We are a young clearance contractor with our first area contracts signed, and we need a remote-controlled tracked demining vehicle with a front tiller to work ahead of our deminers.
We expect to take 12 a year, and the first ones must be with our crews this coming season.

1. Work the soil to 250 mm deep, with shallower settings, over a lane at least 2.2 m wide. The vehicle's own tracks must run inside that lane.
2. Survive anti-personnel mines going off under the tiller. Crews must replace worn or broken digging parts in the field with hand tools.
3. Nobody on board. Control is by radio, and the machine must stop by itself when the link is lost.
4. Travel at 10 km/h between sites. Climb a firm 25° slope with the tiller carried low, and hold its place there when stopped.
5. Lift the tiller over a 1.5 m bank. Facing down a 15° slope, the machine must not tip, wherever the tiller stands.
6. For transport, tiller lowered: at most 9 m long, 4 m wide, 2.5 m high and 16 t with full tanks.
7. Run 3 hours at full power on one filling, in air up to 35 °C.
8. If bogged, pull itself back the way it came with at least 60 kN.
9. 24 V electrics, to suit the batteries and starting leads that we already carry.
10. Aim for a purchase price of €450,000. A broken machine earns nothing, so engine, drives and bearings should be types that a dealer can supply.

You are free to choose processes and suppliers. Tell us plainly where a need can't be met.

# The design

**What hangs on the nose**

A tiller wider than the tracks weighs far more than a bucket. With its coupler I estimate 2,825 kg, centred 2.8 m ahead of the front axle. That load decides lift, tilt, tyres and balance. The second hard case is the 25° climb, which I size at the brief's 16 t: 16,000 × 9.81 × sin 25° = 66 kN at the tracks.

**Tracks over driven tyres**

A steel crawler undercarriage is the obvious choice, but a cut track strands it in the lane. I run the tracks over four driven, foam-filled tyres, with a toothed idler behind. The tyres reach 50 mm lower than the idler, so without a track, and with the tiller lifted, the machine still stands on driven wheels. Tyres and wheel gearboxes are dealer items, which suits the price.

Each shoe is a 42CrMo4 drop forging with eyes, cleat and horns in one. Twelve machines use 888 a year, enough to repay a die, and no weld lies between the eyes.

Each side has an 80 cc motor with a 6.5:1 gear and spring brake, two chains at 12:18, and a 4:1 gearbox in each wheel, 39:1 in all. The last stage sits in the wheel to spare the chains. At the peak of 18.5 kN·m, one chain pulls 18.5 / 4 / 0.128 = 36 kN against a strength of 245 kN. With no wheel gearbox it would pull 145 kN.

**A narrow hull with arms in its sides**

The tub is S355 plate, 16 mm thick and 25 mm at the tail. Inner walls 440 mm from the middle leave a well on each side: chains in oil below, lift arm and cylinder above. Tanks and pumps stand in line between them, with the engine behind. Above the tub, most of the outer skin is 450 HB wear steel, 4 to 8 mm. At 12 a year the structure is laser-cut, bent and welded, and the arms' pin seats are bored in line after welding. The price aim rules out castings of our own.

The main oil cooler lies almost flat under the front cowl. Stood on the towers at 2,075 mm, its 450 mm would reach 2,525 mm, over the height limit.

**Balancing the tiller**

Moving engine and pumps (1,275 kg) back far enough would take 2.6 m more hull and break the 9 m limit. Instead, 17 steel plates of 70.6 kg fill the tail's curve: 1,200 kg at 2.81 m behind the front axle, or 33 kN·m. They are cheap S235, flame-cut and welded in one by one.

**Lift and tilt**

Raising the tiller takes about 2,825 × 9.81 × 3.9 m = 108 kN·m, and the arms some 10 more. Two 110 mm cylinders at 210 bar push 200 kN each on a lever of 0.83 m when down; the pair is rated at 240 kN·m. The 40° range brings the skids to 2.5 m.

Tilt asks 2,825 × 9.81 × 1.76 m = 49 kN·m when level. Two 110 mm cylinders, pulling at 350 bar, give about 105 there after losses. Fully back the lever shrinks, leaving 68 kN·m for an estimated 42. Load-holding valves lock both movements. The arms' plugged bronze bushes turn on hardened pins.

**The rotor and its drive**

Eight discs carry 42 chevron plates and 84 bolted carbide-tipped teeth. Two 180 cc motors drive the ends through six-rib belts on 180 and 280 mm pulleys: 2.1 kN·m at 450 rpm, or 99 kW. Motors on the rotor's own axis would need 280 cc for the same torque, and would take each blow directly.

The belts bend the rotor. A pull of 30 kN, 176 mm outside the bearing, gives 5.3 kN·m. In the 170 × 12.5 mm tube that is ±23 MPa, a range of 47 against a fatigue limit of 52, so the hubs are butt-welded through the wall. That counts the belts alone: the rotor's weight and the digging forces have to be added, also at the disc flanges' welds, before release. Each end runs in a 22220 roller bearing, the size the idlers use too.

**Setting the depth**

Two skids carry the tiller while the lift floats. Powered depth control would cost cylinders and sensors where stones fly. I use a pin through five holes in the lugs and two in the skid: nine settings, changed at rest. The skids sit under the belt housings. Outboard of them, a 320 mm sole would make the machine 4.02 m wide. Turns drag the soles sideways, so the whole skid is wear steel.

**Holding and recovering**

Two cylinders, rated at 11 kN·m together, push rear spades into the ground. When fully lowered, their links bear on the tail plate, which relieves the cylinders. A bought winch turns its drum with 10 kN·m: 81 kN on the second rope layer, 124 mm from the axis.

**Oil, wires and the stop**

The engine is a 170 kW air-cooled diesel. Three coolers take 1.09 kW/K, so an estimated 43 kW of heat holds the oil near 75 °C in 35 °C air. Sheet baffles keep the blower from drawing hot air.

Hoses to the tiller loop freely under the lift pivot, run inside the arms and loop again over the coupler. At the control box the looms end in four plugs, each coded differently. Losing the link drops two relays in series: the pumps centre, the spring brakes close and the engine stops.

**Building and servicing**

The welded hull takes counterweight, travel drives and idlers, then winch, engine, tanks and controls. Arms, armour, coupler, wheels, tracks and anchor follow. The tiller is built aside, hooked over the coupler's top beam and locked with four M24 bolts. Hatches between the wheels open on the chains, and one bolted pin a side opens each track.

**Check against the brief**

- Depth: missed over the full lane. The teeth reach about 300 mm, but the chevrons that sweep between them stand 109 mm higher, so only some 190 mm counts as cleared. The teeth must be staggered: the six chevrons between two discs carry twelve, and 12 × 42 = 504 mm of tooth covers the 355 mm from disc to disc. Spanner room beside the discs, for the outer teeth and the plates' own bolts, has to be worked out, and the torque for the fuller cut tested.
- Lane: met when driving straight, 2,509 mm against 2,420 mm over the tracks. That leaves only 44 mm a side, so in a curve the tracks can leave the lane. The skids do run outside it, on unworked ground. At full depth the staggered teeth will sweep only 7 × 355 = 2,485 mm, which leaves 32 mm a side. While the rotor works, the control holds steering to a radius of 550 m or more, by a yaw gyro in the inclinometer, as slip hides so slight a difference in track speed. Tilling, the machine rests back on its idlers, 5.85 m behind the rotor, and if it turns about them, 5.85² / (2 × 0.032) = 535 m. The gyro is zeroed at rest and may then drift by 10°/h, and with slip the tracks run faster than the machine, so I set the limit at 1,000 m. At 0.5 km/h on the tracks that is 29°/h, and with the drift 39°/h; at an assumed 20% slip the machine makes only 0.4 km/h, which gives about 590 m. Tighter turns wait for cleared ground.
- Mines: to be tested, also under a skid. Field repair: met for the teeth, one M16 bolt each; missed for the chevron plates, which are welded to their rings. They must be bolted on, with a joint that goes through the mine test.
- Radio stop: provided, to be tested.
- Speed: met, 12 km/h as drawn.
- Climb: to be tested, because the tyres drive the tracks by grip alone. The torque falls short. At 13.9 t the slope alone takes 14.9 kN·m a side, rated 15.7; at 16 t, 17.1 against the peak of 18.5. A rolling resistance of 5% makes these 16.5, over the rating, and 19.0, over the peak. So the 39:1 ratio must rise by a tenth before release, for 17.3 rated, 20.3 peak and about 11 km/h; long climbs are then to be tested.
- Holding on the slope: to be tested in soil. At 16 t the spring brakes need 17.1 kN·m a side; the supplier has to confirm it.
- Bank: met, arms and tiller stand above 1.85 m when fully raised.
- Tipping at 15°: to be tested. I estimate 17.5° in the worst pose. The control stops lift, tilt and downhill travel when 5° are left, so it will refuse that pose on such a slope. With the tiller high it also limits travel to 1 km/h.
- Size: met, about 8.0 × 3.52 × 2.24 m, cover handles included.
- Mass: met. The specification lists 11.9 t with a flail in place of the tiller, but my sum of the pieces is 13.9 t with full tanks, and I use that until the first machine is weighed.
- Running time: not shown. 160 l at 42 l/h is 3.8 hours, but the feed port sits 60 mm up and leaves some 25 l: 135 / 42 = 3.2 hours, on an estimated consumption. The port must go lower, and the engine's fuel curve be checked. Oil and engine temperatures: to be tested.
- Recovery: met, 81 kN on the outer layer. The spades lean forward and can't anchor this pull, so the rope needs a fixed point behind.
- 24 V: met, two 12 V batteries in series. There is no outside socket, so starting leads go on the terminals behind the rear grille.
- Price: not costed. Flat plate, pinned depth setting and bought drives serve it.
- Dealer supply and first machines this season: not shown. Bearings, chains and belts are standard sizes, but engine and drives still need makes, prices and delivery times.

The tightest parts are the tyres. The middle one bears an estimated 5.8 t at worst on a 6 t rating, to be weighed with the new rotor. Close to tipping, the front pair takes almost all of the 13.9 t, nearly 7 t each: the maker must allow that at a crawl, or a stronger tyre is needed.

To do next:

1. Redraw the rotor, as the model that follows has neither staggered teeth nor bolted plates yet. This holds up the release, for depth and field repair hang on it.
2. Complete the rotor's fatigue check, raise the travel ratio by a tenth and lower the fuel tank's feed port. These hold up the release too.
3. Program the steering limit and try it, also at the slowest tilling speed and across a slope. This holds up the first mined lane, not the model's release.

design.py (build123d, millimetres) builds the pieces and their assembly, and ends with product, the parts list, where each made piece names the folder of its shop programs. Its other words: bodies: what moves as one, the first standing still; joins: how the copies of a body hold; joints: a tree, each at 0 in the pose drawn; stops: copies that meet at the end of a range; loops: pins that close a linkage; couples: gears, screws, belts and cables; rolls: how it runs on the floor; springs: their two ends; cables: drawn only; order: each copy with the way it comes from, and how far; show: about six seconds of the product at work; along: threaded on before the wire is fixed; digs: goes into the ground; yearly: how many are made in a year; spec: the ratings, loads, sizes and flows of such a product; drives: what moves each axis; tools: tool points with their payload. Part 1 of 6:

FILE: design.py
"""Forward is -y, +x is the machine's left, and the front axle lies at y = 0. Plates are drawn from the
machine's datum in (y, z); round pieces stand on their own Z axis. Side 1 is the left."""

from collections import namedtuple
from functools import cache
from math import acos, asin, atan2, cos, degrees, dist, hypot, pi, radians, sin, sqrt, tan

from build123d import *


CUT = Mode.SUBTRACT
BASE = (Align.CENTER, Align.CENTER, Align.MIN)
SIDES = (1, -1)
PITCH = {4: 0.7, 6: 1, 8: 1.25, 10: 1.5, 12: 1.75, 16: 2, 20: 2.5, 22: 1.5, 24: 3, 32: 1.5}
CLEAR = {4: 4.5, 6: 6.6, 8: 9, 10: 11, 12: 13.5, 16: 17.5, 20: 21, 22: 24, 24: 26}
HEX_HEAD = {6: (10, 4), 8: (13, 5.3), 10: (16, 6.4), 12: (18, 7.5), 16: (24, 10), 20: (30, 12.5), 22: (32, 14), 24: (36, 15)}
TAP_DEPTH, END_THREAD = 22, (20, 40)
WELD_GAP = 0.4  # a cut hole over the boss or tube that is welded into it

# Hull tub
BELLY_Z, DECK_Z, HULL_X, TUB, TAIL_T = 375, 1000, 705, 16, 25
FLOOR_Z, TUB_X = BELLY_Z + TUB, HULL_X - TUB
NOSE_Y, TAIL_Y, TAIL_R, SIDE_LAND = -630, 3070, 410, 8
NOSE = [(-470, DECK_Z), (NOSE_Y, DECK_Z, 56), (NOSE_Y, 700, 500), (-495, BELLY_Z, 150), (-250, BELLY_Z)]
TAIL_SEAM = 800  # the rolled plate is butt-welded to the flat one
TAIL = [(2500, BELLY_Z), (TAIL_Y, BELLY_Z, TAIL_R), (TAIL_Y, DECK_Z)]
TAIL_CHEEK, TAIL_CHEEK_T = [(2790, 715, 20), (2900, 540, 30), (2910, 680, 20)], 20
TAIL_CENTRE = (TAIL_Y - TAIL_R, BELLY_Z + TAIL_R)
WEIGHTS, WEIGHT_T, WEIGHT_FRONT, WEIGHT_TOP = 17, 75, 2635, 770  # the counterweight's plates, behind the tub's baffle and under the winch
INNER_X, INNER_T = 440, 10
CASE_Y, CASE_Z, CASE_T, CASE_PLUG_Y = (-230, 1560), 730, 8, 250  # chain cases
ACCESS_D, ACCESS_COVER, ACCESS_BOLTS, GASKET, GASKET_SET = 284, (340, 304), [(304, 124), (170, 270)], 2, 1.6
CHAIN_HATCH, CHAIN_HATCH_Z, CHAIN_HATCH_RIM, CHAIN_HATCH_T = (320, 136), 566, 36, 8  # between the wheels, above the oil
LUG_X, LUG_EDGE, LUG, LUG_SAG = 420, 20, (55, 60, 15), 0.35  # tapped lugs
TOW_EYE, TIE_EYE = (-670, 890), (2910, 840)
HITCH, HITCH_X = (3125, 900), 35
UNIONS, UNION_OUT, TAIL_CLIP = [(-230, 830), (-290, 865)], 32, (470, 850)  # of the anchor cylinders' hoses
TAIL_CLIP_D, TAIL_CLIP_PATH = 12, [(-32, 0), (-32, 55, 24), (32, 55, 24), (32, 0)]
DRAIN_SLOT, WELL_DRAINS = (90, 30), [(-305, FLOOR_Z), (340, CASE_Z), (860, CASE_Z), (1440, CASE_Z)]  # outlets of the arm wells
FLOOR_PLUGS, LEVEL_PLUG = [(570, 600), (300, 1250)], (600, 438)  # chain case and bilge; the chain case's oil level
COCK_X, DRAIN_COCKS = 120, [(520, 180), (850, 180), (1330, 0)]  # y and heading for fuel, hydraulic oil and engine oil

# Towers and front cover
LEAN, BULK_LEAN, BULK_Y = 5, 18, 1450
TOWER_T, TOWER_Z, ARMOUR, THIN_ARMOUR = 8, 2069, 6, 4
TOWER_TOE, TOWER_TOP, CAP_Y = (-600, 1008), (947, TOWER_Z), 1110
ARCH_X, ARCH_Z = 400, 1550
COVER_CENTRE, COVER_R, COVER_END = (860, 615), 1460, 164.5
COVER_BOLTS = (92.5, 125, 157.5)  # degrees round the cover
COVER_RAIL_X, COVER_RAIL_R, COVER_RAIL_ARC, COVER_SADDLES = 385, 1505, (94, 162), (96, 117, 138, 160)
RAIL_D, RAIL_WALL = 33.7, 3.2
COWL_X = 335
COWL = [(835, 2075), (835, 2242, 50), (480, 2225, 900), (196, 2110, 40), (196, 1917.4)]
VENT_Y, VENT_PITCH, VENT_SLOTS, VENT_R = -30, 40, 15, (1260, 1390)
HOSE_WAY, HOSE_WINDOW, AIR_WAY = (1050, 1330), (130, 320, 40), (955, 1600)
SIDE_HANDLES, COVER_HANDLE = [(415, 1563), (-96, 1205)], 152
HANDLE_D, HANDLE = 14, [(-95, 0), (-95, 65, 55), (95, 65, 55), (95, 0)]
TIE_EYE_D, TIE_EYE_PATH = 22, [(-60, 0), (-60, 80, 36), (60, 80, 36), (60, 0)]
BASKET_Y, BASKET_W, BASKET_OUT, BASKET_FLOOR, BASKET_H = AIR_WAY[0], 350, 265, 292, 585
HOOP_D, HOOP_R, HOOP_PITCH = 16, 70, 140
UPRIGHT_D, MESH_T, MESH_PITCH = 12, 2, 24
HOOP = [(0, -BASKET_W / 2), (BASKET_OUT, -BASKET_W / 2, HOOP_R), (BASKET_OUT, BASKET_W / 2, HOOP_R), (0, BASKET_W / 2)]
UPRIGHTS = [p for s in SIDES for p in ((BASKET_OUT + (HOOP_D + UPRIGHT_D) / 2, s * 80), (130, s * (BASKET_W + HOOP_D + UPRIGHT_D) / 2))]
CLEANER_D, CLEANER_OUT, CLEANER_BOLT = 215, 145, 70
SWITCH_X, ISOLATOR_Z, STOP_Z = 595, 1700, 1790  # on the side away from the exhaust
AERIAL_Y, AERIAL_L = 1040, 165  # a quarter wave at 433 MHz

# Engine hood
ROOF_Z, ROOF_END = 1640, 2724
REAR_CENTRE, REAR_R = (2115, 895), 960
LOUVRE_Y, LOUVRE_Z, SLATS = (1620, 2280), (1160, 1530), 10
LOUVRE_RIM, LOUVRE_T, LOUVRE_BOLT_Y = 25, 5, (1480, 1880, 2270)
SMALL_LOUVRE_Y = (1435, 1315, 1535)  # lower front, upper front, rear
HOOD_BOLT_Y, HOOD_BOLT_UP, HOOD_LUG_T = (1650, 2300, 2900), 25, 25
HATCH_X, HATCH_W, HATCH_T = 250, 410, 5
COAMING, COAMING_BOLTS = (340, 40, 12), [(120, 0), (-120, 0)]
HATCH = [(2295, ROOF_Z), (2295, 1755, 70), (1700, 1755, 60), (1700, ROOF_Z)]
ROOF_RAIL_X, ROOF_POST_Y = 560, 1620
ROOF_RAIL = [(1555, 1744), (2610, 1744, 65), (2610, ROOF_Z)]
BEAD_D, BEAD_WALL, BEAD = 30, 3, [(1262, 1622), (2712, 1622, 60), (3002, 1372, 780), (3052, 1015)]
CAGE_X, CAGE_ROOF_X, CAGE_Z = 452, 508, 2070
CAGE_FOOT_Y, CAGE_TOP_Y, CAGE_EAVE_Y = 1496, 1424, 1480
SILENCER, SILENCER_D, SILENCER_FEET, EXHAUST_X = (1320, 1875), 250, (-300, 50), 320
EXHAUST_D, EXHAUST_WALL, EXHAUST_BOLT, EXHAUST_FLANGE_T, INLET_FLANGE_T = 88.9, 2, 82, 8, 14
OUTLET_L, BELLOWS_L, BELLOWS_D, V_FLANGE_D, V_FLANGE_T, LAGGING_D = 110, 160, 108, 112, 8, 128
GRILLE_X, GRILLE_ARC, GRILLE_SLATS, GRILLE_BOLTS = 300, (10.5, 46), 5, (13, 28, 43)
SLAT, SLAT_T, GRILLE_RIB_X, RIB_THREAD = [(50, -2), (50, 20, 8), (-40, -34)], 3, 250, (8, 16)
SLAT_UPSTAND, UPSTAND_X = [(-65, -49, 8), (-100, -62)], 236  # it rises behind the next slat's lip, 41 clear of it
LAMP_X, SERVICE_FLAP, FLAP_BOLTS = 510, (2420, 1110), [(45, 0), (-45, 0)]
REAR_FLAP_X, REAR_FLAP_HALF, REAR_FLAP_ARC = -500, 120, (33, 47)
Lamp = namedtuple("Lamp", "d z face")
TAIL_LAMP, REVERSE_LAMP = Lamp(177.8, 1284, 3100), Lamp(127, 1102, 3110)
POT_WALL, LAMP_DEPTH, GROMMET_T, GROMMET_SQUEEZE, SQUEEZE = 4, 30, 7, 1.6, 1

# Running gear
AXLE_Z, WHEELBASE, TRACK_X = 545, 1196, 1005  # the wheelbase suits chains of 42 links
AXLES, TRAVEL_MOTOR = [(0, AXLE_Z), (WHEELBASE, AXLE_Z)], (WHEELBASE / 2, AXLE_Z)
TYRE_R, TYRE_W, RIM_R, TREAD_LUGS = 495, 310, 229, 24  # 18 inch rim
HUB_X, WHEEL_PCD, WHEEL_PILOT, WHEEL_BOLTS, WHEEL_BOLT_L = 929, 335, 281, 10, 36  # ISO 4107 hub face
SHOE_PITCH, SHOES, SHOE_IN, SHOE_OUT = 213, 37, 22, 28
SHOE_W, TRACK_PIN_D, TRACK_PIN_L = 410, 20, 370
SHOE_LUG_X, HORN_X, SHOE_WEB = 80, 162, 4
SHOE_DRAFT, SHOE_FILLET, SHOE_EYE_D = 5, 4, TRACK_PIN_D + 0.25
TRACK_PIN_SHANK, TRACK_PIN_LAND, TRACK_PIN_LAND_L = TRACK_PIN_D - 0.15, TRACK_PIN_D + 0.04, 35  # only the land is a press fit
CLOSING_PIN_END, CLOSING_SHOE = TRACK_PIN_L / 2 + 0.5, 24
IDLER_Z, IDLER_R, IDLER_TEETH, IDLER_RING_X = 530, 430, 13, 143
IDLER_WEB_X, DRUM_D, DRUM_WALL, DRUM_L = 1039, 355.6, 8, 350
SLIDE, SLIDE_T, SLIDE_BOLTS, JACK_BOLT_L = (440, 280), 25, (240, 200), 160
IDLER_TRAVEL = (-10, 110)  # at its end one shoe comes out, and the idler goes forward again
WHEEL_SLIDE, WHEEL_SLIDE_BOLTS, WHEEL_TRAVEL = (450, 330), (370, 250), (-3, 17)  # away from the motor, for 3% of chain wear
WHEEL_RATIO, WHEEL_NOSE_D, WHEEL_DRIVE_PCD, WHEEL_DRIVE_SCREWS, WHEEL_OPENING = 4, 170, 220, 12, 250
O_RING, O_RING_GROOVE, O_RING_SPAN = (300, 8), (10, 6.2), 282  # squeezed 22%; it clears the opening wherever the slide is set
O_RING_RUN = pi * (sum(O_RING) - O_RING_SPAN) / 2
SLIDE_PAD, SLIDE_PAD_THREAD = (50, 40), (20, 24)
ROLLER_R, ROLLER_W, ROLLER_SHOES, BRACKET, FORK_H = 65, 210, ((27, 0), (21, 88)), 200, 105
BRACKET_Y, BRACKET_L = (WHEELBASE / 2, 1800), TRACK_X + ROLLER_W / 2 + 15 - HULL_X
BORE, BEARING_D, BEARING_W = 100, 180, 46  # 22220 spherical roller bearing
HOUSING_D, HOUSING_L, SPIGOT_D, SPIGOT_L, HOUSING_PCD = 230, 165, 200, 38, 245
END_CAP_PCD, END_CAP_T, END_CAP_THREAD, NIPPLE_THREAD = 180, 8, (8, 15), (6, 8)
CAP_PCD, CAP_T, CAP_LIP = 205, 16, 6
COLLAR_D, SEAL_D, SLEEVE_L, SEAT_D, HUB_L = 120, 150, 72, 90, 120
JOURNAL_D, IDLER_JOURNAL_D, SLEEVE_BORE = BORE + 0.02, BORE - 0.03, BORE + 0.06  # m6 where the shaft turns, g6 where it stands
OUTER_BEARING = HOUSING_L - CAP_LIP - BEARING_W
INNER_BEARING = OUTER_BEARING - SLEEVE_L - BEARING_W
SPROCKET_X = 568
CHAIN_PITCH, CHAIN_ROLLER, CHAIN_OFFSET, WHEEL_TEETH, DRIVE_TEETH = 44.45, 25.4, 35, 18, 12  # ANSI 140
SEATING_ANGLE = 130  # of a roller in its sprocket
MOTOR_PCD, WHEEL_HUB_D, DRIVE_HUB_D, END_WASHER_T, SEAT_PLAY = 250, 150, 112, 16, 0.08
SPLINE_MODULE, SPLINE_TEETH, SPLINE_BACKLASH, SPLINE_BORE = 2, 43, 0.15, 83  # 20 degree involute
Key = namedtuple("Key", "w h length depth")  # DIN 6885 A
BIG_KEY, PULLEY_KEY = Key(25, 14, 90, 9), Key(16, 10, 70, 6)

# Power unit, tanks and controls
CRANK_Z, FLYWHEEL_Y, FLYWHEEL_PILOT, FLYWHEEL_PCD = 880, 1430, 447.7, 466.7  # SAE 2 housing
ADAPTER_D, ADAPTER_T, ADAPTER_PILOT, ADAPTER_PILOT_L = 500, 19, FLYWHEEL_PILOT - 0.08, 6
SAE_C_PILOT, SAE_C_BOLTS = 127, 114.5  # SAE C four-bolt flange
PUMP_SHAFT_D = 37.5  # SAE C-C spline, 17 teeth, 12/24: it carries the whole engine's torque
ADAPTER_BORE, ADAPTER_HOLD = SAE_C_PILOT + 0.04, (250, 250)
ENGINE_FEET, MOUNT_H = [(s * 330, y) for s in SIDES for y in (1660, 2420)], 75
MANIFOLD_X, CROSSOVER, LAGGED_D = 470, (70, 330), 110  # from the flywheel housing's face and the crankshaft
GOVERNOR, BLOWER_END, BLOWER_Z, BLOWER_D, BLOWER_MOUTH = (290, 420), 1170, 380, 380, 320  # likewise
BLOWER_SEAL_T, BLOWER_SEAL_SET, BAFFLE_T = 25, 18, 3
BAFFLE_Y, GROMMET_HOLE = FLYWHEEL_Y + BLOWER_END + BLOWER_SEAL_SET, 30
ANCHOR_WAYS, WINCH_WAYS = [(-500, 860), (-550, 860)], [(-400, 920), (-450, 920)]  # x and z, through the baffles
BATTERY_WAY, LAMP_WAY = (330, 900), (380, 1540)
PUMP_L, PUMP_HALF, PUMP_FOOT_Y = 240, 105, 800
STAND_T, STAND_BOLT, STAND_Z = 10, 250, CRANK_Z - PUMP_HALF - MOUNT_H
TANK, TANK_T, TANK_BEARER = (760, 620, 360), 4, 280  # 160 l
TANKS = [(-10, 430), (-90, 850)]  # fuel, oil
FILLER, TOP_FILLER, NECK_D, NECK_L = (200, 272), (150, 985), 60.3, 45
TANK_PORTS = [(-250, 60), (250, 280), (COCK_X, 30), (50, 170)]  # feed, return, drain, and the oil from the coolers
SENDER, SENDER_BOSS_T = (-200, 272), 12
FUEL_PORT, SUCTION_PORT, RETURN_PORT, DRAIN_PORT = (12, 1.5), (63.5, 3), (33.7, 3.2), (16, 2)
SHELF_Y, SHELF_Z, SHELF_T = (375, 728), 1300, 6
VALVES = {"lift": -125, "float": -75, "tilt": -25, "anchor": 25, "winch": 75, "brakes": 125}
VALVE_BANK, FUSE_BOX, CONTROL_BOX, RADIO, INCLINOMETER = (-170, 440), (-210, 660), (225, 455), (10, 680), (370, 650)
BOX, BOX_WALL, BOARD = (300, 220, 90), 5, (240, 160)
BOARD_HOLES, BOARD_Z, LID_SCREWS = (228, 148), 15, (280, 200)
SOCKETS, SOCKET_Z, SOCKET_THREAD, PLUG_FACE, PLUG_L = (-90, -30, 30, 90), 55, 32, 6, 55  # supply, solenoids, engine and lamps, sensors
CODINGS, MASTER_KEY, CODING_KEY = {"A": 70, "B": 135, "C": 200, "D": 265}, 4, 2.5  # degrees from the wide key to the narrow one
BOARD_T, BOARD_POSTS = 2.4, [(-42, 4), (0, 65), (45, -48)]
Header = namedtuple("Header", "x ways socket")  # Mini-Fit Jr, 4.2 pitch; no two have the same number of ways
HEADERS = {
    "supply": Header(-92, 6, 0), "stop": Header(-58, 14, 0), "solenoids": Header(-8, 20, 1), "engine": Header(38, 10, 2), "sensors": Header(82, 18, 3),
}
HEADER_Y = -66
MAIN_COOLER, MAIN_COOLER_BOLTS, TRAY_WINDOW = (580, 450, 100), (544, 360), (510, 410)
TRAY_R, TRAY_ANGLE, TRAY_L, TRAY_LUG = 1424, 103.5, 480, 170
COOLER, COOLER_BOLTS = (310, 1670), [(190, -130), (-190, -130), (0, 0)]
COOLER_WINDOW = [(180, 1532, 5), (470, 1532, 20), (505, 1575, 20), (505, 1755, 10)]
CHARGE_FILTER, RETURN_FILTER, FILTER_BOLTS = (60, 1410), (-160, 1410), [(30, 0), (-30, 0)]
BATTERY, TERMINAL, STRAP_BOLT = (269, 286, 208), (70, -110, 22), 190  # NATO 6T
BATTERY_AT, BATTERY_TRAY, BATTERY_TRAY_T = (410, 2795, 1105), (1336, 320, 45), 4
TRAY_POST_X, TRAY_POST_Y, TRAY_POST_THREAD, TRAY_WAY = 648, 70, (12, 24), (160, -105)
WINCH, WINCH_X, ROPE_Z, ROPE_D = (2880, 920), 155, 820, 16
FAIRLEAD, FAIRLEAD_T, FAIRLEAD_GAP = (220, 68), 40, 20
WINCH_BOLTS = [(s * WINCH_X, z) for s in SIDES for z in (850, 950)]
WINCH_BACK = TAIL_Y - TAIL_T - WINCH[0]

# Arms and coupler
PIVOT, LIFT_EYE, LIFT_BASE = (946, 1949), (235, 1426), (1000, 900)
TILT_BASE, TILT_EYE, TOOL_PIN = (-739, 1365), (-1137, 662), (-1041, 372)
LIFT_RANGE, TILT_RANGE = (0, 40), (-35, 15)
ARM_X, ARM_W, ARM_T, FLANGE_T, ARM_BOSS_L = 533, 110, 12, 10, 122
ARM = [
    (*PIVOT, 80), (-640, 1820, -400), (*TILT_BASE, 60), (-738, 1258, -35), (*TOOL_PIN, 70), (-875, 350, 25), (-560, 950, -90), (120, 1310, -70),
    (*LIFT_EYE, 65),
]
CROSS_TUBES, CROSS_TUBE_D, CROSS_TUBE_X = [(-690, 1085), (-915, 480)], 88.9, ARM_X + ARM_W / 2 + 4
ARM_HOLES, HOSE_EXIT = [(700, 1830, 70), (560, 1730, 80)], (-815, 790)
LINE_GUARD_L, LINE_GUARD_AT, LINE_GUARD_BOLTS = 1140, 810, 5
SKIRT_FROM, SKIRT_L, SKIRT_W, SKIRT_GAP = 15, 1610, (117, 42), 6
PIN_D, PIVOT_D, SMALL_PIN_D = 50, 70, 30
PIN_PLAY, PIN_HEAD, END_PLAY = 0.08, 8, 0.5
DOWEL_D, DOWEL_L, DOWEL_OUT, DOWEL_HOLE = 8, 20, 7.5, (8.2, 14)  # a dowel through its head keeps a pin from turning in the bosses
BOSS_D, TIP_BOSS_D, PIVOT_BOSS_D = 80, 100, 120
BUSH_WALL, BUSH_L, EYE_GAP = 5, 60, 78
COLLAR_L, SHORT_BOSS_L, LONG_BOSS_L, TOWER_BOSS_L, BASE_BOSS_L = 22, 33, 56, 50, HULL_X - ARM_X - EYE_GAP / 2
CHEEK_X, CHEEK_T, BEAM, BEAM_WALL, TOP_BEAM_X = 72, 20, 100, 5, 700
FACE_Y, FACE_Z, FACE_X = -1370, (330, 880), (340, 640)
FACE_T, MOUNT_FACE_T, LOCK_BOLTS = 16, 25, [(415, 500), (415, 710)]
MOUNT_X, MOUNT_T, MOUNT_Y, TONGUE_Z = (465, 570), 12, -1600, 800
MOUNT_BEAM_Z, MOUNT_TUBE, MOUNT_RIBS = (400, 800), (-1440, 800), (470, 600, 730)

# Tiller
ROTOR, TOOL_X, HOUSING_R, HOUSING_REAR, HOUSING_W = (-3455, 722), 1465, 212, -1595, 220
HOUSING_T, RIM_T, BELT_COVER_T = 12, 6, 4
TOOL_LOW, TOOL_HIGH = ROTOR[1] - HOUSING_R, ROTOR[1] + HOUSING_R
FRAME_FOOT, FRAME_HEAD, FRAME_BACK, FRAME_T, SHIELD_T = (-2280, TOOL_LOW), (-2190, 1180), -1970, 4, 6
GUSSET_Y = (-2014, -2180)
BELT_WAY_R, NOSE_BOLT_R = 170, 187  # the belts pass over the rotor's pulley; the three bolts round it stand 17 further out
COVER_HOLES = [
    *[(-1650 - 300 * k, ROTOR[1] + s * 165) for s in SIDES for k in range(6)],
    *[(ROTOR[0] + u * NOSE_BOLT_R, ROTOR[1] + v * NOSE_BOLT_R) for u, v in ((0, 1), (-1, 0), (0, -1))],
]
COVER_HANDLES = (-2105, -3140)
TOOL_MOTOR, MOTOR_FLANGE, MOTOR_PILOT, MOTOR_BOLTS = (-1817, ROTOR[1]), 180, 160, (141.4, 141.4)  # ISO 3019-2 flange 160 B4
MOTOR_SLIDE, MOTOR_SLIDE_T, MOTOR_SLIDE_BOLTS, MOTOR_TRAVEL = (370, 290), 20, (140, 252), (-60, 30)  # forward to fit the belts
WALL_X = TOOL_X + HOUSING_T
PULLEY_W, GROOVES, GROOVE_PITCH, ROTOR_PULLEY_D, MOTOR_PULLEY_D = 162, 6, 25.5, 280, 180  # SPC grooves
GROOVE_TOP, GROOVE_DEPTH, GROOVE_RISE = 22, 24, 5
GROOVE_ANGLE, PULLEY_SHAFT_D, PULLEY_SEAT = 34, 55, 80
MOTOR_NOSE_D, PULLEY_DISH = 110, 62  # the motor's outboard bearing reaches into its pulley
GROOVE_FLOOR = GROOVE_TOP - 2 * GROOVE_DEPTH * tan(radians(GROOVE_ANGLE / 2))
CARTRIDGE_X, CARTRIDGE_PCD, CARTRIDGE_FLANGE, CARTRIDGE_FLANGE_D, SHIM_T = 1383, 256, 17, 286, 1.5
ROTOR_TUBE_D, ROTOR_TUBE_WALL, ROTOR_TUBE_X, ROTOR_HUB_X = 170, 12.5, 1180, 1320
HUB_HEAD, HUB_SPIGOT_L, HUB_BORE, WELD_ROOT = 40, 20, 125, 1.5
STUB_FLANGE_D, STUB_FLANGE_T, STUB_PCD, STUB_BOLTS, STUB_THREAD = 200, 20, 165, 8, 28
STUB_PILOT_D, STUB_PILOT_L = SEAT_D - 0.04, 60
WRAP_GUARD_D, GREASE_X, GREASE_HOLE = 273, 1446, 20  # the nipple of the rotor's bearing, behind a hole in the wrap guard
DISCS, DISC_PITCH, DISC_T, SPIDER_T = 8, 355, 12, 16
ROWS, ROW_START, SEAT_R, CHEVRON_T = 12, 3, 470, 10
HUB_BOLT_R, RIM_BOLT_R, TEETH, HOLDER_H, TOOTH_STEP = 122, 398, [(-35, -45), (105, -35)], 62, (14, 28)
SHIELD_AXIS, SHIELD_LIP, SHIELD_R, SHIELD_X, SHIELD_SWING = (-2172, 1212), (-2840, 1713), 1230, 1430, 20
SHIELD_TUBE_D, SHIELD_TUBE_WALL, HINGE_TUBE_WALL = 48.3, 4, 5
SHIELD_RIB_X, SHIELD_RIB = 345, (20, 8)
HINGE_X, KNUCKLE_L, KNUCKLE_D, HINGE_GAP = (1015, 0, -1015), 85, 56, 0.5
HINGE_ROD_D, KNUCKLE_BORE, SHIELD_STOP_X, STOP_PAD_T = 32, 32.5, 1443, 10
PEG_ANGLE, PEG_D, SPRING_X, SPRING_EYE = 50, 30, 1535, (-2685, 988)
SPRING_D, SPRING_WIRE, SPRING_COILS, SPRING_FREE = 56, 8, 50, 515
GUARD_ANGLE, GUARD_POST_D, GUARD_BAR_D, GUARD_BARS = 65, 42.4, 18, [90 + 66 * k for k in range(7)]
GUARD_RAIL, GUARD_SLOPE, GUARD_FOOT_T = 1075, 6.5, 12
SKID_PIN, SKID_X, SKID_WEB_X = (-2006, 402), 1585, 1718
SKID_T, SOLE_W, SOLE_T = 16, 320, 8
TOE_T, TOE_X, TOE_PLAY = 12, 13, 1  # the toe is a pair of plates that fills the fork of the setting lugs
SKID_HOLE_Y, SKID_HOLE_PITCH, SKID_RIBS, SKID_RIB_H = -2335, 283, 3, 24
SET_R, SET_FIRST, SET_STEP, SET_HOLES = 1765, 169, 1.9, 5
SKID_LIFT = 2 * SET_STEP * (SET_HOLES - 1)  # two holes in the toe give nine settings, from 90 mm clear of the ground to 300 mm deep
SOLE = [(-4150, 290), (-3790, 35, 150), (-2250, 35, 150), (-1940, 262)]
RIDGE_TOP, RIDGE_LEAN, WING_SWEEP, WING_W, WING_T = (-3975, 690), 18, 34, 182, 6

# Ground anchor
ANCHOR_PIVOT, ANCHOR_EYE, ANCHOR_RANGE = (3025, 505), (3300, 385), (-35, 10)
LINK_X, LINK_T, ANCHOR_RAM_X = 600, 25, 630
HEEL_R, HEEL_ANGLE, ANCHOR_OVERTRAVEL = 20, -55, 2  # where the lowered link's heel bears on the tail plate
FORK_GAP, FORK_T, SPADE_X = 28, 15, 400
STAY_START, STAY_SLOPE, STAY_H, EYE_BOSS_L = (3350, 420), -29, 100, 45
STAY_ENDS, STAY_BENDS, STAY_BEND_R = (48, 337), (85, 300), 75  # along the slope
ANCHOR_TUBES = [(3270, 470, 76.1), (3690, 255, 60.3)]
SPADE_EDGE = [(3706, 120), (3835, 330)]


def polar(centre, r, angle):
    return centre[0] + r * cos(radians(angle)), centre[1] + r * sin(radians(angle))


def bearing_of(a, b):
    return degrees(atan2(b[1] - a[1], b[0] - a[0]))


def swung(point, centre, angle):
    return polar(centre, dist(point, centre), bearing_of(centre, point) + angle)


def circle_of(d, count, start=0):
    return [polar((0, 0), d / 2, start + 360 * k / count) for k in range(count)]


def corners_of(w, h, centre=(0, 0)):
    return [(centre[0] + a * w / 2, centre[1] + b * h / 2) for a in SIDES for b in SIDES]


def flanking(x, gap):
    return x - gap, x + gap


def tangent(a, b):
    """The straight run from circle a to circle b, each (u, v, radius); a negative radius is passed on the other side."""
    angle = bearing_of(a, b) - degrees(acos((a[2] - b[2]) / dist(a[:2], b[:2])))
    return polar(a, a[2], angle), polar(b, b[2], angle)


def inset(points, t):
    """A line of corners moved t to its left, with its radii to match."""
    moved = []
    for k, p in enumerate(points):
        before = bearing_of(points[k - 1], p) if k else bearing_of(p, points[1])
        turn = (bearing_of(p, points[k + 1]) - before + 180) % 360 - 180 if k + 1 < len(points) else 0
        moved.append((*polar(p, t / cos(radians(turn / 2)), before + turn / 2 + 90), *[r - t * (1 if turn > 0 else -1) for r in p[2:]]))
    return moved


def up(z):
    """A height as it is measured along the leaning side."""
    return (z - DECK_Z) / cos(radians(LEAN))


def side_x(z, depth=0):
    return HULL_X - depth / cos(radians(LEAN)) - (z - DECK_Z) * tan(radians(LEAN))


def bulk_y(z, depth=0):
    return BULK_Y - depth / cos(radians(BULK_LEAN)) - (z - DECK_Z) * tan(radians(BULK_LEAN))


def rear_angle(z, r=REAR_R):
    return degrees(asin((z - REAR_CENTRE[1]) / r))


def pitch_r(teeth):
    return CHAIN_PITCH / 2 / sin(pi / teeth)


def track_pins(idler_y):
    """The pins of one track, from under the front tyre back round the idler and forward again."""
    half = SHOE_PITCH / 2
    on_floor = [(k * SHOE_PITCH - half, SHOE_OUT) for k in range(8)]
    tyre, idler = hypot(TYRE_R + SHOE_IN, half), hypot(IDLER_R + SHOE_IN + 0.5, half)
    wheels = [(*on_floor[-1], 0), (idler_y, IDLER_Z, idler), (*AXLES[1], tyre), (*AXLES[0], tyre)]
    runs = [tangent(a, b) for a, b in zip(wheels, wheels[1:])]
    line = [on_floor[-1]]
    for wheel, (_, arrive), leave in zip(wheels[1:], runs, [runs[1][0], runs[2][0], polar(AXLES[0], tyre, 330)]):
        start, sweep = bearing_of(wheel, arrive), (bearing_of(wheel, leave) - bearing_of(wheel, arrive)) % 360
        line += [polar(wheel, wheel[2], start + sweep * k / 400) for k in range(401)]
    pins = list(on_floor)
    for a, b in zip(line, line[1:]):
        while len(pins) <= SHOES and dist(pins[-1], b) >= SHOE_PITCH:
            heading, reach = bearing_of(a, b), dist(a, pins[-1])
            slant = radians(bearing_of(a, pins[-1]) - heading)
            a = polar(a, reach * cos(slant) + sqrt(SHOE_PITCH**2 - (reach * sin(slant)) ** 2), heading)
            pins.append(a)
    return pins


def tensioned_idler(low=2250, high=2550):
    """Where the idler stands when the track closes."""
    for _ in range(30):
        middle = (low + high) / 2
        pins = track_pins(middle)
        low, high = (middle, high) if len(pins) <= SHOES or pins[-1][0] > pins[0][0] else (low, middle)
    return high


IDLER = (tensioned_idler(), IDLER_Z)
IDLER_SEAT = (IDLER[0] + sum(IDLER_TRAVEL) / 2, IDLER_Z)  # the middle of each slide's bolts
WHEEL_SEATS = [(y + way * sum(WHEEL_TRAVEL) / 2, z) for (y, z), way in zip(AXLES, (-1, 1))]
TRACK_PINS = track_pins(IDLER[0])[:SHOES]
SHOE_ANGLES = [bearing_of(a, b) for a, b in zip(TRACK_PINS, TRACK_PINS[1:] + TRACK_PINS[:1])]
ROLLERS = [polar(polar(TRACK_PINS[k], v, SHOE_ANGLES[k]), SHOE_IN + ROLLER_R, SHOE_ANGLES[k] + 90) for k, v in ROLLER_SHOES]

Ram = namedtuple("Ram", "bore outer rod pin eye width barrel base tip closed stroke")


def ram(bore, outer, rod, pin, eye, width, barrel, base, tip, hinge, angles):
    """A cylinder whose stroke gives the hinge its range."""
    closed, extended = sorted(dist(base, swung(tip, hinge, a)) for a in angles)
    return Ram(bore, outer, rod, pin, eye, width, barrel, base, tip, closed, extended - closed)


LIFT_RAM = ram(110, 130, 70, PIN_D, 100, 74, 760, LIFT_BASE, LIFT_EYE, PIVOT, [-a for a in LIFT_RANGE])
TILT_RAM = ram(110, 130, 50, PIN_D, 96, 74, 620, TILT_BASE, TILT_EYE, TOOL_PIN, [-a for a in TILT_RANGE])
ANCHOR_RAM = ram(55, 68, 35, SMALL_PIN_D, 60, 26, 310, HITCH, ANCHOR_EYE, ANCHOR_PIVOT, (ANCHOR_RANGE[0] - ANCHOR_OVERTRAVEL, ANCHOR_RANGE[1]))
RAM_GUARD_BOLTS, RAM_GUARD_Y, RAM_CLAMPS = (230, 480), 84, (150, 555)

SHIELD_CENTRE = polar(SHIELD_AXIS, SHIELD_R, bearing_of(SHIELD_AXIS, SHIELD_LIP) + degrees(acos(dist(SHIELD_AXIS, SHIELD_LIP) / 2 / SHIELD_R)))
SHIELD_ARC = [bearing_of(SHIELD_CENTRE, p) + s * degrees(SHIELD_TUBE_D / 2 / SHIELD_R) for p, s in zip((SHIELD_AXIS, SHIELD_LIP), SIDES)]
SHIELD_END = SHIELD_X + SHIELD_TUBE_D / 2
HINGE_HALF = 1.5 * KNUCKLE_L + 2 * HINGE_GAP
PEG = polar(SHIELD_CENTRE, SHIELD_R, PEG_ANGLE)
SPRING_ENDS = [polar(a, reach + SPRING_WIRE / 2 + 0.1, bearing_of(b, a)) for a, b, reach in ((SPRING_EYE, PEG, 0), (PEG, SPRING_EYE, PEG_D / 2))]
SET_PINS = [polar(SKID_PIN, SET_R, SET_FIRST - k * SET_STEP) for k in range(SET_HOLES)]
SOLE_TOP = inset(SOLE, SOLE_T)
DISC_X = [(DISCS - 1) * DISC_PITCH / 2 - k * DISC_PITCH for k in range(DISCS)]
DISC_BOLTS = circle_of(2 * HUB_BOLT_R, 6) + circle_of(2 * RIM_BOLT_R, 6, 30)
CHEVRONS = [(bay, row) for bay in range(DISCS - 1) for row in range(bay % 2, ROWS, 2)]
ARM_TOP = tangent(ARM[0], ARM[1])
ARM_FRONT = [polar(p, 14, -25) for p in tangent(ARM[3], ARM[4])]
ARM_BACK = inset(tangent(ARM[5], ARM[6]), 6)
ARM_BOTTOM = inset([tangent(ARM[6], ARM[0])[0], (640, 1686)], 30)
COUPLER_GRIP, BASE_GRIP = EYE_GAP + 2 * LONG_BOSS_L, HULL_X - ARM_X + EYE_GAP / 2 + LONG_BOSS_L
PIVOT_GRIP, SKID_GRIP, FORK_GRIP = ARM_BOSS_L + 2 + 2 * TOWER_BOSS_L, SKID_T + 1 + 2 * CHEEK_T, FORK_GAP + 2 * FORK_T
EYE_GRIP = FORK_GRIP + EYE_BOSS_L


# Sketches


def line_through(points, closed=False):
    """Straight runs from point to point; (u, v, radius) is a rounded corner."""
    spots, corners = [Vector(p[0], p[1]) for p in points], []
    for k, spot in enumerate(spots):
        if len(points[k]) > 2:
            a, b = (spots[k - 1] - spot).normalized(), (spots[(k + 1) % len(spots)] - spot).normalized()
            r, half = points[k][2], radians(a.get_angle(b)) / 2
            corners.append((spot + a * (r / tan(half)), spot + (a + b).normalized() * (r / sin(half) - r), spot + b * (r / tan(half))))
        else:
            corners.append((spot,))
    return joined(corners, closed)


def joined(corners, closed=True):
    edges = []
    for here, following in zip(corners, corners[1:] + [corners[0] if closed else None]):
        edges += [Edge.make_three_point_arc(*here)] if len(here) == 3 else []
        edges += [Edge.make_line(here[-1], following[0])] if following and (Vector(here[-1]) - Vector(following[0])).length > 1e-6 else []
    return Wire(edges)


def upright(wire):
    face = Face(wire)
    return face if face.normal_at().Z > 0 else -face


def shape(points):
    return upright(line_through(points, closed=True))


def wrap(circles):
    """The outline drawn taut round circles (u, v, radius), anticlockwise; 0 is a corner and a negative radius a hollow."""
    runs = [tangent(a, b) for a, b in zip(circles, circles[1:] + circles[:1])]
    corners = []
    for (u, v, r), (_, arrive), (leave, _) in zip(circles, runs[-1:] + runs, runs):
        start = bearing_of((u, v), arrive)
        sweep = (bearing_of((u, v), leave) - start) % (360 if r > 0 else -360)
        corners.append((arrive, polar((u, v), abs(r), start + sweep / 2), leave) if r else (arrive,))
    return upright(joined(corners))


def band(points, t):
    """The section of a bent sheet; its thickness lies to the left."""
    return shape([*points, *inset(points, t)[::-1]])


def sector(centre, inner, outer, start, end):
    angles = (start, (start + end) / 2, end)
    return upright(joined([[polar(centre, outer, a) for a in angles], [polar(centre, inner, a) for a in angles[::-1]]]))


def holes(d, *centres):
    with Locations(*centres):
        Circle(d / 2, mode=CUT)


def windows(w, h, r, *centres):
    with Locations(*centres):
        RectangleRounded(w, h, r, mode=CUT) if r else Rectangle(w, h, mode=CUT)


def slots(d, travel, *centres):
    with Locations(*centres):
        SlotCenterToCenter(travel, d, mode=CUT)


def steps(*stages, bore=None, chamfer=1):
    """Half the section of a turned piece. Stages are (diameter, from, to) along Z, outside and in the bore; ends and shoulders are chamfered."""

    def flank(stages, sign):
        points = []
        for k, (d, start, end) in enumerate(stages):
            for z, way, other in ((start, 1, k - 1), (end, -1, k + 1)):
                proud = not 0 <= other < len(stages) or sign * (d - stages[other][0]) > 2 * chamfer
                points += [(d / 2 - sign * chamfer, z), (d / 2, z + way * chamfer)][::way] if proud and chamfer else [(d / 2, z)]
        return points

    inside = flank(bore, -1) if bore else [(0, stages[0][1]), (0, stages[-1][2])]
    return Plane.XZ * shape([*flank(stages, 1), *inside[::-1]])


# Features


def tapped(m, depth, *places):
    """Blind threads down from each place, with the tap drill's run-on and point."""
    r, floor = (m - PITCH[m]) / 2, -depth - 3 * PITCH[m]
    section = Plane.XZ * shape([(0, 0), (0, floor - r / tan(radians(59))), (r, floor), (r, -depth), (m / 2, -depth), (m / 2, 0)])
    with Locations(*places):
        add(Solid.revolve(section, 360, Axis.Z), mode=CUT)


def drilled(d, depth, *places):
    """Blind holes down from each place, with the drill's point."""
    section = Plane.XZ * shape([(0, 0), (0, -depth - d / 2 / tan(radians(59))), (d / 2, -depth), (d / 2, 0)])
    with Locations(*places):
        add(Solid.revolve(section, 360, Axis.Z), mode=CUT)


def full(travel):
    return travel[1] - travel[0]


def key_outline(key, r=0, z=0):
    half = (key.length - key.w) / 2
    return Plane((r, 0, z), (0, 0, 1), (1, 0, 0)) * wrap([(-half, 0, key.w / 2), (half, 0, key.w / 2)])


def keyseat(d, key, z):
    extrude(key_outline(key, d / 2 - key.depth, z), key.h, mode=CUT)


def keyway_top(d, key):
    return d / 2 + key.h - key.depth + 0.4


def keyway(d, key):
    Box(keyway_top(d, key), key.w, 1000, align=(Align.MIN, Align.CENTER, Align.CENTER), mode=CUT)


def spline(backlash, root, tip):
    """The section of the splined shafts between two radii, with a tooth on +X."""
    pitch, involute = SPLINE_MODULE * SPLINE_TEETH / 2, lambda a: tan(a) - a
    half = lambda r: degrees((pi * SPLINE_MODULE / 2 - backlash) / 2 / pitch + involute(radians(20)) - involute(acos(pitch * cos(radians(20)) / r)))
    radii = (root, (root + tip) / 2, tip)
    return upright(
        joined([[polar((0, 0), r, 360 * k / SPLINE_TEETH + s * half(r)) for r in radii[::-s]] for k in range(SPLINE_TEETH) for s in (-1, 1)])
    )


def spline_teeth(start, end):
    gaps = Face(Wire.make_circle(SEAT_D / 2 + 2)) - spline(SPLINE_BACKLASH, SEAT_D / 2 - 2.25 * SPLINE_MODULE, SEAT_D / 2 + 0.5)
    extrude(Pos(0, 0, start) * gaps, end - start, (0, 0, 1), mode=CUT)


def spline_bore():
    return spline(0, SPLINE_BORE / 2 - 0.3, SEAT_D / 2 + 0.4)


def block(x, y, z, r=0, mode=Mode.ADD):
    """A box between two values of each of x, y and z, with rounded upright edges."""
    corners = [(x[0], y[0]), (x[1], y[0]), (x[1], y[1]), (x[0], y[1])]
    extrude(Pos(0, 0, z[0]) * shape([(*p, r) if r else p for p in corners]), z[1] - z[0], mode=mode)


def drum(d, start, end, mode=Mode.ADD):
    way = Vector(end) - Vector(start)
    add(Solid.make_cylinder(d / 2, way.length, Plane(start, z_dir=way)), mode=mode)


def flipped(z):
    return Pos(0, 0, z) * Rot(180, 0, 0)


# Stock forms


def tube(d, wall, length, mitres=(0, 0)):
    """Round tube, or rod if it has no wall, from z = 0; a mitre rises toward +x."""
    with BuildPart() as part:
        with BuildSketch(Plane.XY.offset(-d)):
            Circle(d / 2)
            if wall:
                holes(d - 2 * wall, (0, 0))
        extrude(amount=length + 2 * d)
        for z, mitre, keep in zip((0, length), mitres, (Keep.TOP, Keep.BOTTOM)):
            split(bisect_by=Plane((0, 0, z), z_dir=(-sin(radians(mitre)), 0, cos(radians(mitre)))), keep=keep)
    return part.part


def box_tube(size, wall, length):
    with BuildPart() as part:
        with BuildSketch():
            RectangleRounded(size, size, 2 * wall)
            windows(size - 2 * wall, size - 2 * wall, wall, (0, 0))
        extrude(amount=length)
    return part.part


def bent(line, d, wall=0):
    with BuildPart() as part:
        with BuildSketch(Plane(line @ 0, z_dir=line % 0)):
            Circle(d / 2)
            if wall:
                holes(d - 2 * wall, (0, 0))
        sweep(path=line)
    return part.part


def rolled_line(r, arc):
    return joined([[polar((0, 0), r, a) for a in (arc[0], sum(arc) / 2, arc[1])]], closed=False)


def disc(d, bore, t, *drilled):
    """A round plate from z = 0; drilled: (diameter, centres)."""
    with BuildPart() as part:
        with BuildSketch():
            Circle(d / 2)
            for size, centres in [(bore, [(0, 0)])] * bool(bore) + list(drilled):
                holes(size, *centres)
        extrude(amount=t)
    return part.part


def bush(d, bore, length, chamfer=1):
    with BuildPart() as part:
        revolve(steps((d, 0, length), bore=[(bore, 0, length)], chamfer=chamfer), Axis.Z)
    return part.part


def dome_plug(d, wall):
    with BuildPart() as part:
        r, stem = d / 2, (d + SQUEEZE) / 2 - wall
        revolve(Plane.XZ * shape([(0, -20), (stem, -20), (stem, 0), (r, 0), (r, d / 3, 0.3 * d), (0, d / 3)]), Axis.Z)
    return part.part


def pin_thread(d):
    return {SMALL_PIN_D: 10, PIN_D: 16, PIVOT_D: 20}[d]


def dowel_at(d, z):
    return d / 2 + DOWEL_OUT, 0, z

def pin(d, grip, locked=False, crown=0):
    """A headed pivot pin; a washer and a bolt close its far end."""
    with BuildPart() as part:
        head = [(d - 15, -PIN_HEAD - crown, -PIN_HEAD)] * bool(crown) + [(d + (4 * DOWEL_OUT if locked else 20), -PIN_HEAD, 0)]
        revolve(steps(*head, (d - PIN_PLAY, 0, grip + END_PLAY)), Axis.Z)
        tapped(pin_thread(d), 2 * pin_thread(d), (0, 0, grip + END_PLAY))
        if locked:
            drum(DOWEL_D, dowel_at(d, -PIN_HEAD), dowel_at(d, 0), mode=CUT)
    return part.part


def boss(d, bore, length):
    """A pin's seat, with the hole for the pin's dowel in its outer face."""
    with BuildPart() as part:
        add(bush(d, bore, length))
        drilled(*DOWEL_HOLE, dowel_at(bore, length))
    return part.part


@cache
def hex_bolt(m, length):
    flats, head = HEX_HEAD[m]
    with BuildPart() as part:
        with BuildSketch():
            RegularPolygon(flats / 2, 6, major_radius=False)
        extrude(amount=head)
        drum(m, (0, 0, 0), (0, 0, -length))
    return part.part


@cache
def cap_screw(m, length):
    with BuildPart() as part:
        Cylinder({4: 3.5, 6: 5, 10: 8, 16: 12}[m], m, align=BASE)
        drum(m, (0, 0, 0), (0, 0, -length))
        with BuildSketch(Plane.XY.offset(m)):
            RegularPolygon({4: 3, 6: 5, 10: 8, 16: 14}[m] / 2, 6, major_radius=False)
        extrude(amount=-0.55 * m, mode=CUT)
    return part.part


def hex_nut(m, flats, height):
    with BuildPart() as part:
        with BuildSketch():
            RegularPolygon(flats / 2, 6, major_radius=False)
            holes(m, (0, 0))
        extrude(amount=height)
    return part.part


def parallel_key(d, key):
    with BuildPart() as part:
        extrude(key_outline(key, d / 2 - key.depth), key.h)
    return part.part


# Hull


def make_belly_plate():
    with BuildPart() as part:
        with BuildSketch(Plane.XY.offset(BELLY_Z)):
            add(shape([(-TUB_X, NOSE[-1][0]), (TUB_X, NOSE[-1][0]), (TUB_X, TAIL[0][0]), (-TUB_X, TAIL[0][0])]))
            holes(CLEAR[20], *ENGINE_FEET)
            holes(CLEAR[12], *[(0, PUMP_FOOT_Y + s * STAND_BOLT) for s in SIDES])
            holes(22, *[(s * x, y) for s in SIDES for x, y in FLOOR_PLUGS], *[(COCK_X, y) for y, _ in DRAIN_COCKS])
        extrude(amount=TUB)
    return part.part


def make_nose_plate():
    with BuildPart() as part:
        extrude(Plane.YZ * band(NOSE, TUB), TUB_X, both=True)
    return part.part


def tail_skin():
    with BuildPart() as part:
        extrude(Plane.YZ * band(TAIL, TAIL_T), TUB_X, both=True)
        with BuildSketch(Plane.XZ.offset(-TAIL_Y)):
            with Locations(*WINCH_BOLTS):
                Circle(CLEAR[16] / 2)
            with Locations((0, ROPE_Z)):
                SlotOverall(FAIRLEAD[0] + WELD_GAP, FAIRLEAD[1] + WELD_GAP)
            with Locations(*UNIONS):
                Circle(22 / 2)
        extrude(amount=TAIL_T, mode=CUT)
    return part.part


def make_tail_plate():
    with BuildPart() as part:
        add(tail_skin())
        split(bisect_by=Plane.XY.offset(TAIL_SEAM), keep=Keep.BOTTOM)
    return part.part


def make_tail_top_plate():
    with BuildPart() as part:
        add(tail_skin())
        split(bisect_by=Plane.XY.offset(TAIL_SEAM), keep=Keep.TOP)
    return part.part


def make_counterweight():
    """One plate of the stack that balances the tiller. It lies in the tail plate's curve, and is fillet-welded to it along its foot and its top,
    after preheating. The stack stops short of the tub's sides, so that the tail drains."""
    with BuildPart() as part:
        with BuildSketch(Plane.YZ):
            add(shape([*inset(TAIL, TAIL_T), (TAIL[0][0], DECK_Z)]))
            add(shape([(WEIGHT_FRONT, BELLY_Z), (TAIL_Y, BELLY_Z), (TAIL_Y, WEIGHT_TOP), (WEIGHT_FRONT, WEIGHT_TOP)]), mode=Mode.INTERSECT)
        extrude(amount=WEIGHT_T / 2, both=True)
    return part.part


def make_tail_cheek():
    """It doubles the tub's side beside the anchor's lugs."""
    with BuildPart() as part:
        extrude(Plane.YZ * wrap(TAIL_CHEEK), TAIL_CHEEK_T / 2, both=True)
    return part.part


def make_hose_union():
    """Z runs out through the tail plate, from its face."""
    with BuildPart() as part:
        revolve(steps((16, -TAIL_T - 25, -TAIL_T), (22, -TAIL_T, 0), (22, 0, UNION_OUT + 12), chamfer=0), Axis.Z)
        with BuildSketch():
            RegularPolygon(16, 6, major_radius=False)
        extrude(amount=12)
        drum(16, (-24, 0, UNION_OUT), (24, 0, UNION_OUT))
    return part.part


def make_tail_clip():
    return bent(line_through(TAIL_CLIP_PATH), TAIL_CLIP_D)


def make_fairlead():
    """Z runs out through the tail plate, whose face it ends in."""
    with BuildPart() as part:
        with BuildSketch():
            SlotOverall(*FAIRLEAD)
            slots(FAIRLEAD_GAP, FAIRLEAD[0] - FAIRLEAD[1], (0, 0))
        extrude(amount=-FAIRLEAD_T)
        fillet([edge for face in part.faces().filter_by(Plane.XY) for wire in face.inner_wires() for edge in wire.edges()], FAIRLEAD_T / 2 - 1)
    return part.part


def slide_bolts():
    """Of the idler, the front wheel and the middle wheel."""
    return corners_of(*SLIDE_BOLTS, IDLER_SEAT) + [p for seat in WHEEL_SEATS for p in corners_of(*WHEEL_SLIDE_BOLTS, seat)]


CHAIN_HATCH_AT = (TRAVEL_MOTOR[0], CHAIN_HATCH_Z)


def chain_hatch_bolts(centre):
    w, h = (v + CHAIN_HATCH_RIM for v in CHAIN_HATCH)
    return corners_of(w, h, centre) + corners_of(w / 3, h, centre)


def make_tub_side():
    with BuildPart() as part:
        with BuildSketch(Plane.YZ):
            add(shape(inset([(NOSE_Y, DECK_Z), *NOSE[2:4], *TAIL[1:]], -SIDE_LAND)))
            holes(BOSS_D + WELD_GAP, LIFT_BASE)
            slots(WHEEL_OPENING, full(WHEEL_TRAVEL), *WHEEL_SEATS)
            holes(CLEAR[20], *slide_bolts())
            holes(22, LEVEL_PLUG)
            windows(*CHAIN_HATCH, 35, CHAIN_HATCH_AT)
            holes(10, *chain_hatch_bolts(CHAIN_HATCH_AT))
            windows(*DRAIN_SLOT, 8, *[(y, z + DRAIN_SLOT[1] / 2) for y, z in WELL_DRAINS])
        extrude(amount=TUB / 2, both=True)
    return part.part


def access_bolts(centre):
    return [p for size in ACCESS_BOLTS for p in corners_of(*size, centre)]


def make_inner_wall():
    r = COVER_R - ARMOUR
    heights = [[COVER_CENTRE[1] + sqrt(v**2 - (VENT_Y + k * VENT_PITCH - COVER_CENTRE[0]) ** 2) for v in VENT_R] for k in range(VENT_SLOTS)]
    with BuildPart() as part:
        with BuildSketch(Plane.YZ):
            behind = [(CASE_Y[1], FLOOR_Z), (CASE_Y[1], CASE_Z), (bulk_y(CASE_Z, TOWER_T), CASE_Z), (bulk_y(TOWER_Z, TOWER_T), TOWER_Z)]
            add(shape([*inset(NOSE, TUB)[:4], *behind, (COVER_CENTRE[0], TOWER_Z)]))
            add(sector(COVER_CENTRE, 300, r, 90, 180 - degrees(asin((DECK_Z - TUB - COVER_CENTRE[1]) / r))))
            add(band(NOSE, TUB), mode=CUT)
            for k, (low, high) in enumerate(heights):
                windows(20, high - low, 0, (VENT_Y + k * VENT_PITCH, (low + high) / 2))
            holes(PIVOT_BOSS_D + WELD_GAP, PIVOT)
            holes(BOSS_D + WELD_GAP, LIFT_BASE)
            holes(ACCESS_D, *AXLES)
            holes(10, *[p for axle in AXLES for p in access_bolts(axle)])
            holes(SPIGOT_D + 0.5, TRAVEL_MOTOR)
            holes(CLEAR[16], *[(TRAVEL_MOTOR[0] + u, AXLE_Z + v) for u, v in circle_of(MOTOR_PCD, 6)])
            holes(CLEAR[10], *cooler_bolts())
            holes(90, AIR_WAY)
            windows(*HOSE_WINDOW, HOSE_WAY)
            add(shape(COOLER_WINDOW), mode=CUT)
        extrude(amount=INNER_T / 2, both=True)
    return part.part


def cooler_bolts():
    units = (COOLER, COOLER_BOLTS), (CHARGE_FILTER, FILTER_BOLTS), (RETURN_FILTER, FILTER_BOLTS)
    return [(y + u, z + v) for (y, z), bolts in units for u, v in bolts]


def make_chain_case_lid():
    with BuildPart() as part:
        section = band([(CASE_Y[1], FLOOR_Z), (CASE_Y[1], CASE_Z, 24), (CASE_Y[0], CASE_Z, 24), (CASE_Y[0], FLOOR_Z)], CASE_T)
        extrude(Plane.YZ * section, (TUB_X - INNER_X - INNER_T) / 2, both=True)
        with Locations((0, CASE_PLUG_Y, CASE_Z)):
            Hole(22 / 2, CASE_T)
    return part.part


def make_filler_plug():
    return hex_bolt(22, 12)


def make_drain_cock():
    """It is screwed into the belly from above, and opened from below; its hose tail points along Y."""
    with BuildPart() as part:
        revolve(steps((18, -TUB - 12, -TUB), (22, -TUB, 0), (32, 0, 40), chamfer=0), Axis.Z)
        drum(DRAIN_PORT[0], (0, 0, 25), (0, 50, 25))
    return part.part


def make_motor_pad():
    return disc(290, SPIGOT_D + 0.5, 20, (16, circle_of(MOTOR_PCD, 6)))


def access_plate(t, opening):
    with BuildPart() as part:
        with BuildSketch():
            RectangleRounded(*ACCESS_COVER, 25)
            holes(CLEAR[10], *access_bolts((0, 0)))
            if opening:
                holes(opening, (0, 0))
        extrude(amount=t)
    return part.part


def make_case_gasket():
    return access_plate(GASKET, ACCESS_D)


def make_case_cover():
    return access_plate(ARMOUR, 0)


def chain_hatch(t, opening):
    with BuildPart() as part:
        with BuildSketch():
            RectangleRounded(*[v + 2 * CHAIN_HATCH_RIM for v in CHAIN_HATCH], 18)
            holes(CLEAR[10], *chain_hatch_bolts((0, 0)))
            if opening:
                windows(*CHAIN_HATCH, 35, (0, 0))
        extrude(amount=t)
    return part.part


def make_chain_hatch_gasket():
    return chain_hatch(GASKET, True)


def make_chain_hatch():
    """Behind it lie both pinions and both chains: the slack is felt and the joining links are opened here, and a new chain follows the old one in."""
    return chain_hatch(CHAIN_HATCH_T, False)


def make_tapped_lug():
    with BuildPart() as part:
        block((-LUG_EDGE, LUG[0] - LUG_EDGE), (-LUG[1] / 2, LUG[1] / 2), (-LUG[2], 0))
        Hole(12 / 2)
    return part.part


HOOD_LUG_THREAD = Rot(0, -LEAN, 0) * Pos(-ARMOUR, 0, HOOD_BOLT_UP) * Rot(0, 90, 0)


def hood_lug_blank():
    """The origin lies on the outer top edge of the tub's side."""
    with BuildPart() as part:
        seat = [(side_x(DECK_Z + z, ARMOUR) - HULL_X, z) for z in (0, 50)]
        extrude(Plane.XZ * shape([(-TUB, -40), (-TUB, 0), *seat, (-40, 50), (-40, -40)]), HOOD_LUG_T / 2, both=True)
    return part.part


def make_hood_lug():
    with BuildPart() as part:
        add(hood_lug_blank())
        with Locations(HOOD_LUG_THREAD):
            Hole(12 / 2)
    return part.part


def make_tower_side():
    toe, top = 0.7, up(TOWER_Z)
    with BuildPart() as part:
        with BuildSketch(Plane.YZ):
            add(shape([(TOWER_TOE[0], toe), (BULK_Y, toe), (bulk_y(TOWER_Z), top), (TOWER_TOP[0], top), (TOWER_TOE[0], up(TOWER_TOE[1]))]))
            holes(PIVOT_BOSS_D + 1.3, (PIVOT[0], up(PIVOT[1]) + TOWER_T / 2 * tan(radians(LEAN))))
            holes(90, (AIR_WAY[0], up(AIR_WAY[1])))
        extrude(amount=TOWER_T / 2, both=True)
    return part.part


def along_bulkhead(z):
    return (z - DECK_Z) / cos(radians(BULK_LEAN))


def make_bulkhead():
    foot, arch = along_bulkhead(CASE_Z + TOWER_T * sin(radians(BULK_LEAN))), along_bulkhead(ARCH_Z)
    knee = along_bulkhead(DECK_Z + (side_x(DECK_Z, TOWER_T) - TUB_X) / tan(radians(LEAN)))
    half = [(ARCH_X, arch, 80), (ARCH_X, foot), (TUB_X, foot), (TUB_X, knee), (side_x(TOWER_Z, TOWER_T), along_bulkhead(TOWER_Z))]
    with BuildPart() as part:
        with BuildSketch():
            add(shape([*half, *[(-x, *rest) for x, *rest in half[::-1]]]))
            holes(22, *[(SWITCH_X, along_bulkhead(z)) for z in (ISOLATOR_Z, STOP_Z)])
        extrude(amount=TOWER_T)
    return part.part


def make_tower_cap():
    half = [(INNER_X + INNER_T, COVER_CENTRE[0] + 1), (INNER_X + INNER_T, TOWER_TOP[0]), (side_x(TOWER_Z), TOWER_TOP[0]), (side_x(TOWER_Z), CAP_Y)]
    with BuildPart() as part:
        with BuildSketch():
            add(shape([*half, *[(-x, y) for x, y in half[::-1]]]))
            holes(NECK_D + WELD_GAP, *[(s * TOP_FILLER[0], TOP_FILLER[1]) for s in SIDES])
            holes(22, (0, AERIAL_Y))
        extrude(amount=ARMOUR)
    return part.part


def make_hose_liner():
    w, h, r = HOSE_WINDOW
    with BuildPart() as part:
        for rim, z in ((8, (-3, 0)), (SQUEEZE / 2, (0, INNER_T + 2))):
            block((-w / 2 - rim, w / 2 + rim), (-h / 2 - rim, h / 2 + rim), z, r + rim)
        block((4 - w / 2, w / 2 - 4), (4 - h / 2, h / 2 - 4), (-3, INNER_T + 2), r - 4, mode=CUT)
    return part.part


def make_base_bridge():
    """It spans the well behind the lift cylinder's eye, and backs both bosses."""
    inner, outer, foot = INNER_X + INNER_T - ARM_X, TUB_X - ARM_X, BOSS_D / 2
    with BuildPart() as part:
        notch = [(-EYE_GAP / 2, foot), (-EYE_GAP / 2, 60, 8), (EYE_GAP / 2, 60, 8), (EYE_GAP / 2, foot)]
        extrude(shape([(inner, foot), *notch, (outer, foot), (outer, 175), (inner, 175)]), 10, both=True)
    return part.part


def make_tower_boss():
    return boss(PIVOT_BOSS_D, PIVOT_D, TOWER_BOSS_L)


def make_base_boss():
    return boss(BOSS_D, PIN_D, BASE_BOSS_L)


def make_long_boss():
    return boss(BOSS_D, PIN_D, LONG_BOSS_L)


def make_tow_eye():
    with BuildPart() as part:
        with BuildSketch(Plane.YZ):
            add(wrap([(0, 0, 65), (130, -45, 20), (130, 45, 20)]))
            add(wrap([(45, 0, 40), (90, 20, 20), (62, 135, 28)]))  # the ear that stands above the nose
            holes(62, (0, 0))
        extrude(amount=10, both=True)
    return part.part


def make_tie_eye():
    return bent(line_through(TIE_EYE_PATH), TIE_EYE_D)


def make_handle():
    return bent(line_through(HANDLE), HANDLE_D)


def make_tail_lug():
    with BuildPart() as part:
        with BuildSketch(Plane.YZ):
            add(wrap([(*HITCH, 38), (TAIL_Y, HITCH[1] + 75, 0), (TAIL_Y, HITCH[1] - 45, 0)]))
            holes(SMALL_PIN_D + 0.3, HITCH)
        extrude(amount=FORK_T / 2, both=True)
    return part.part


def make_anchor_lug():
    angle = bearing_of(TAIL_CENTRE, ANCHOR_PIVOT)
    with BuildPart() as part:
        with BuildSketch(Plane.YZ):
            add(wrap([(*ANCHOR_PIVOT, 40), *[(*polar(TAIL_CENTRE, TAIL_R - 5, angle + a), 0) for a in (14, -14)]]))
            holes(2 * TAIL_R, TAIL_CENTRE)
            holes(SMALL_PIN_D + 0.3, ANCHOR_PIVOT)
        extrude(amount=FORK_T / 2, both=True)
    return part.part


def make_basket_floor():
    with BuildPart() as part:
        with BuildSketch():
            add(shape(HOOP))
            holes(CLEAR[10], *[(CLEANER_OUT, s * CLEANER_BOLT) for s in SIDES])
        extrude(amount=-5)
    return part.part
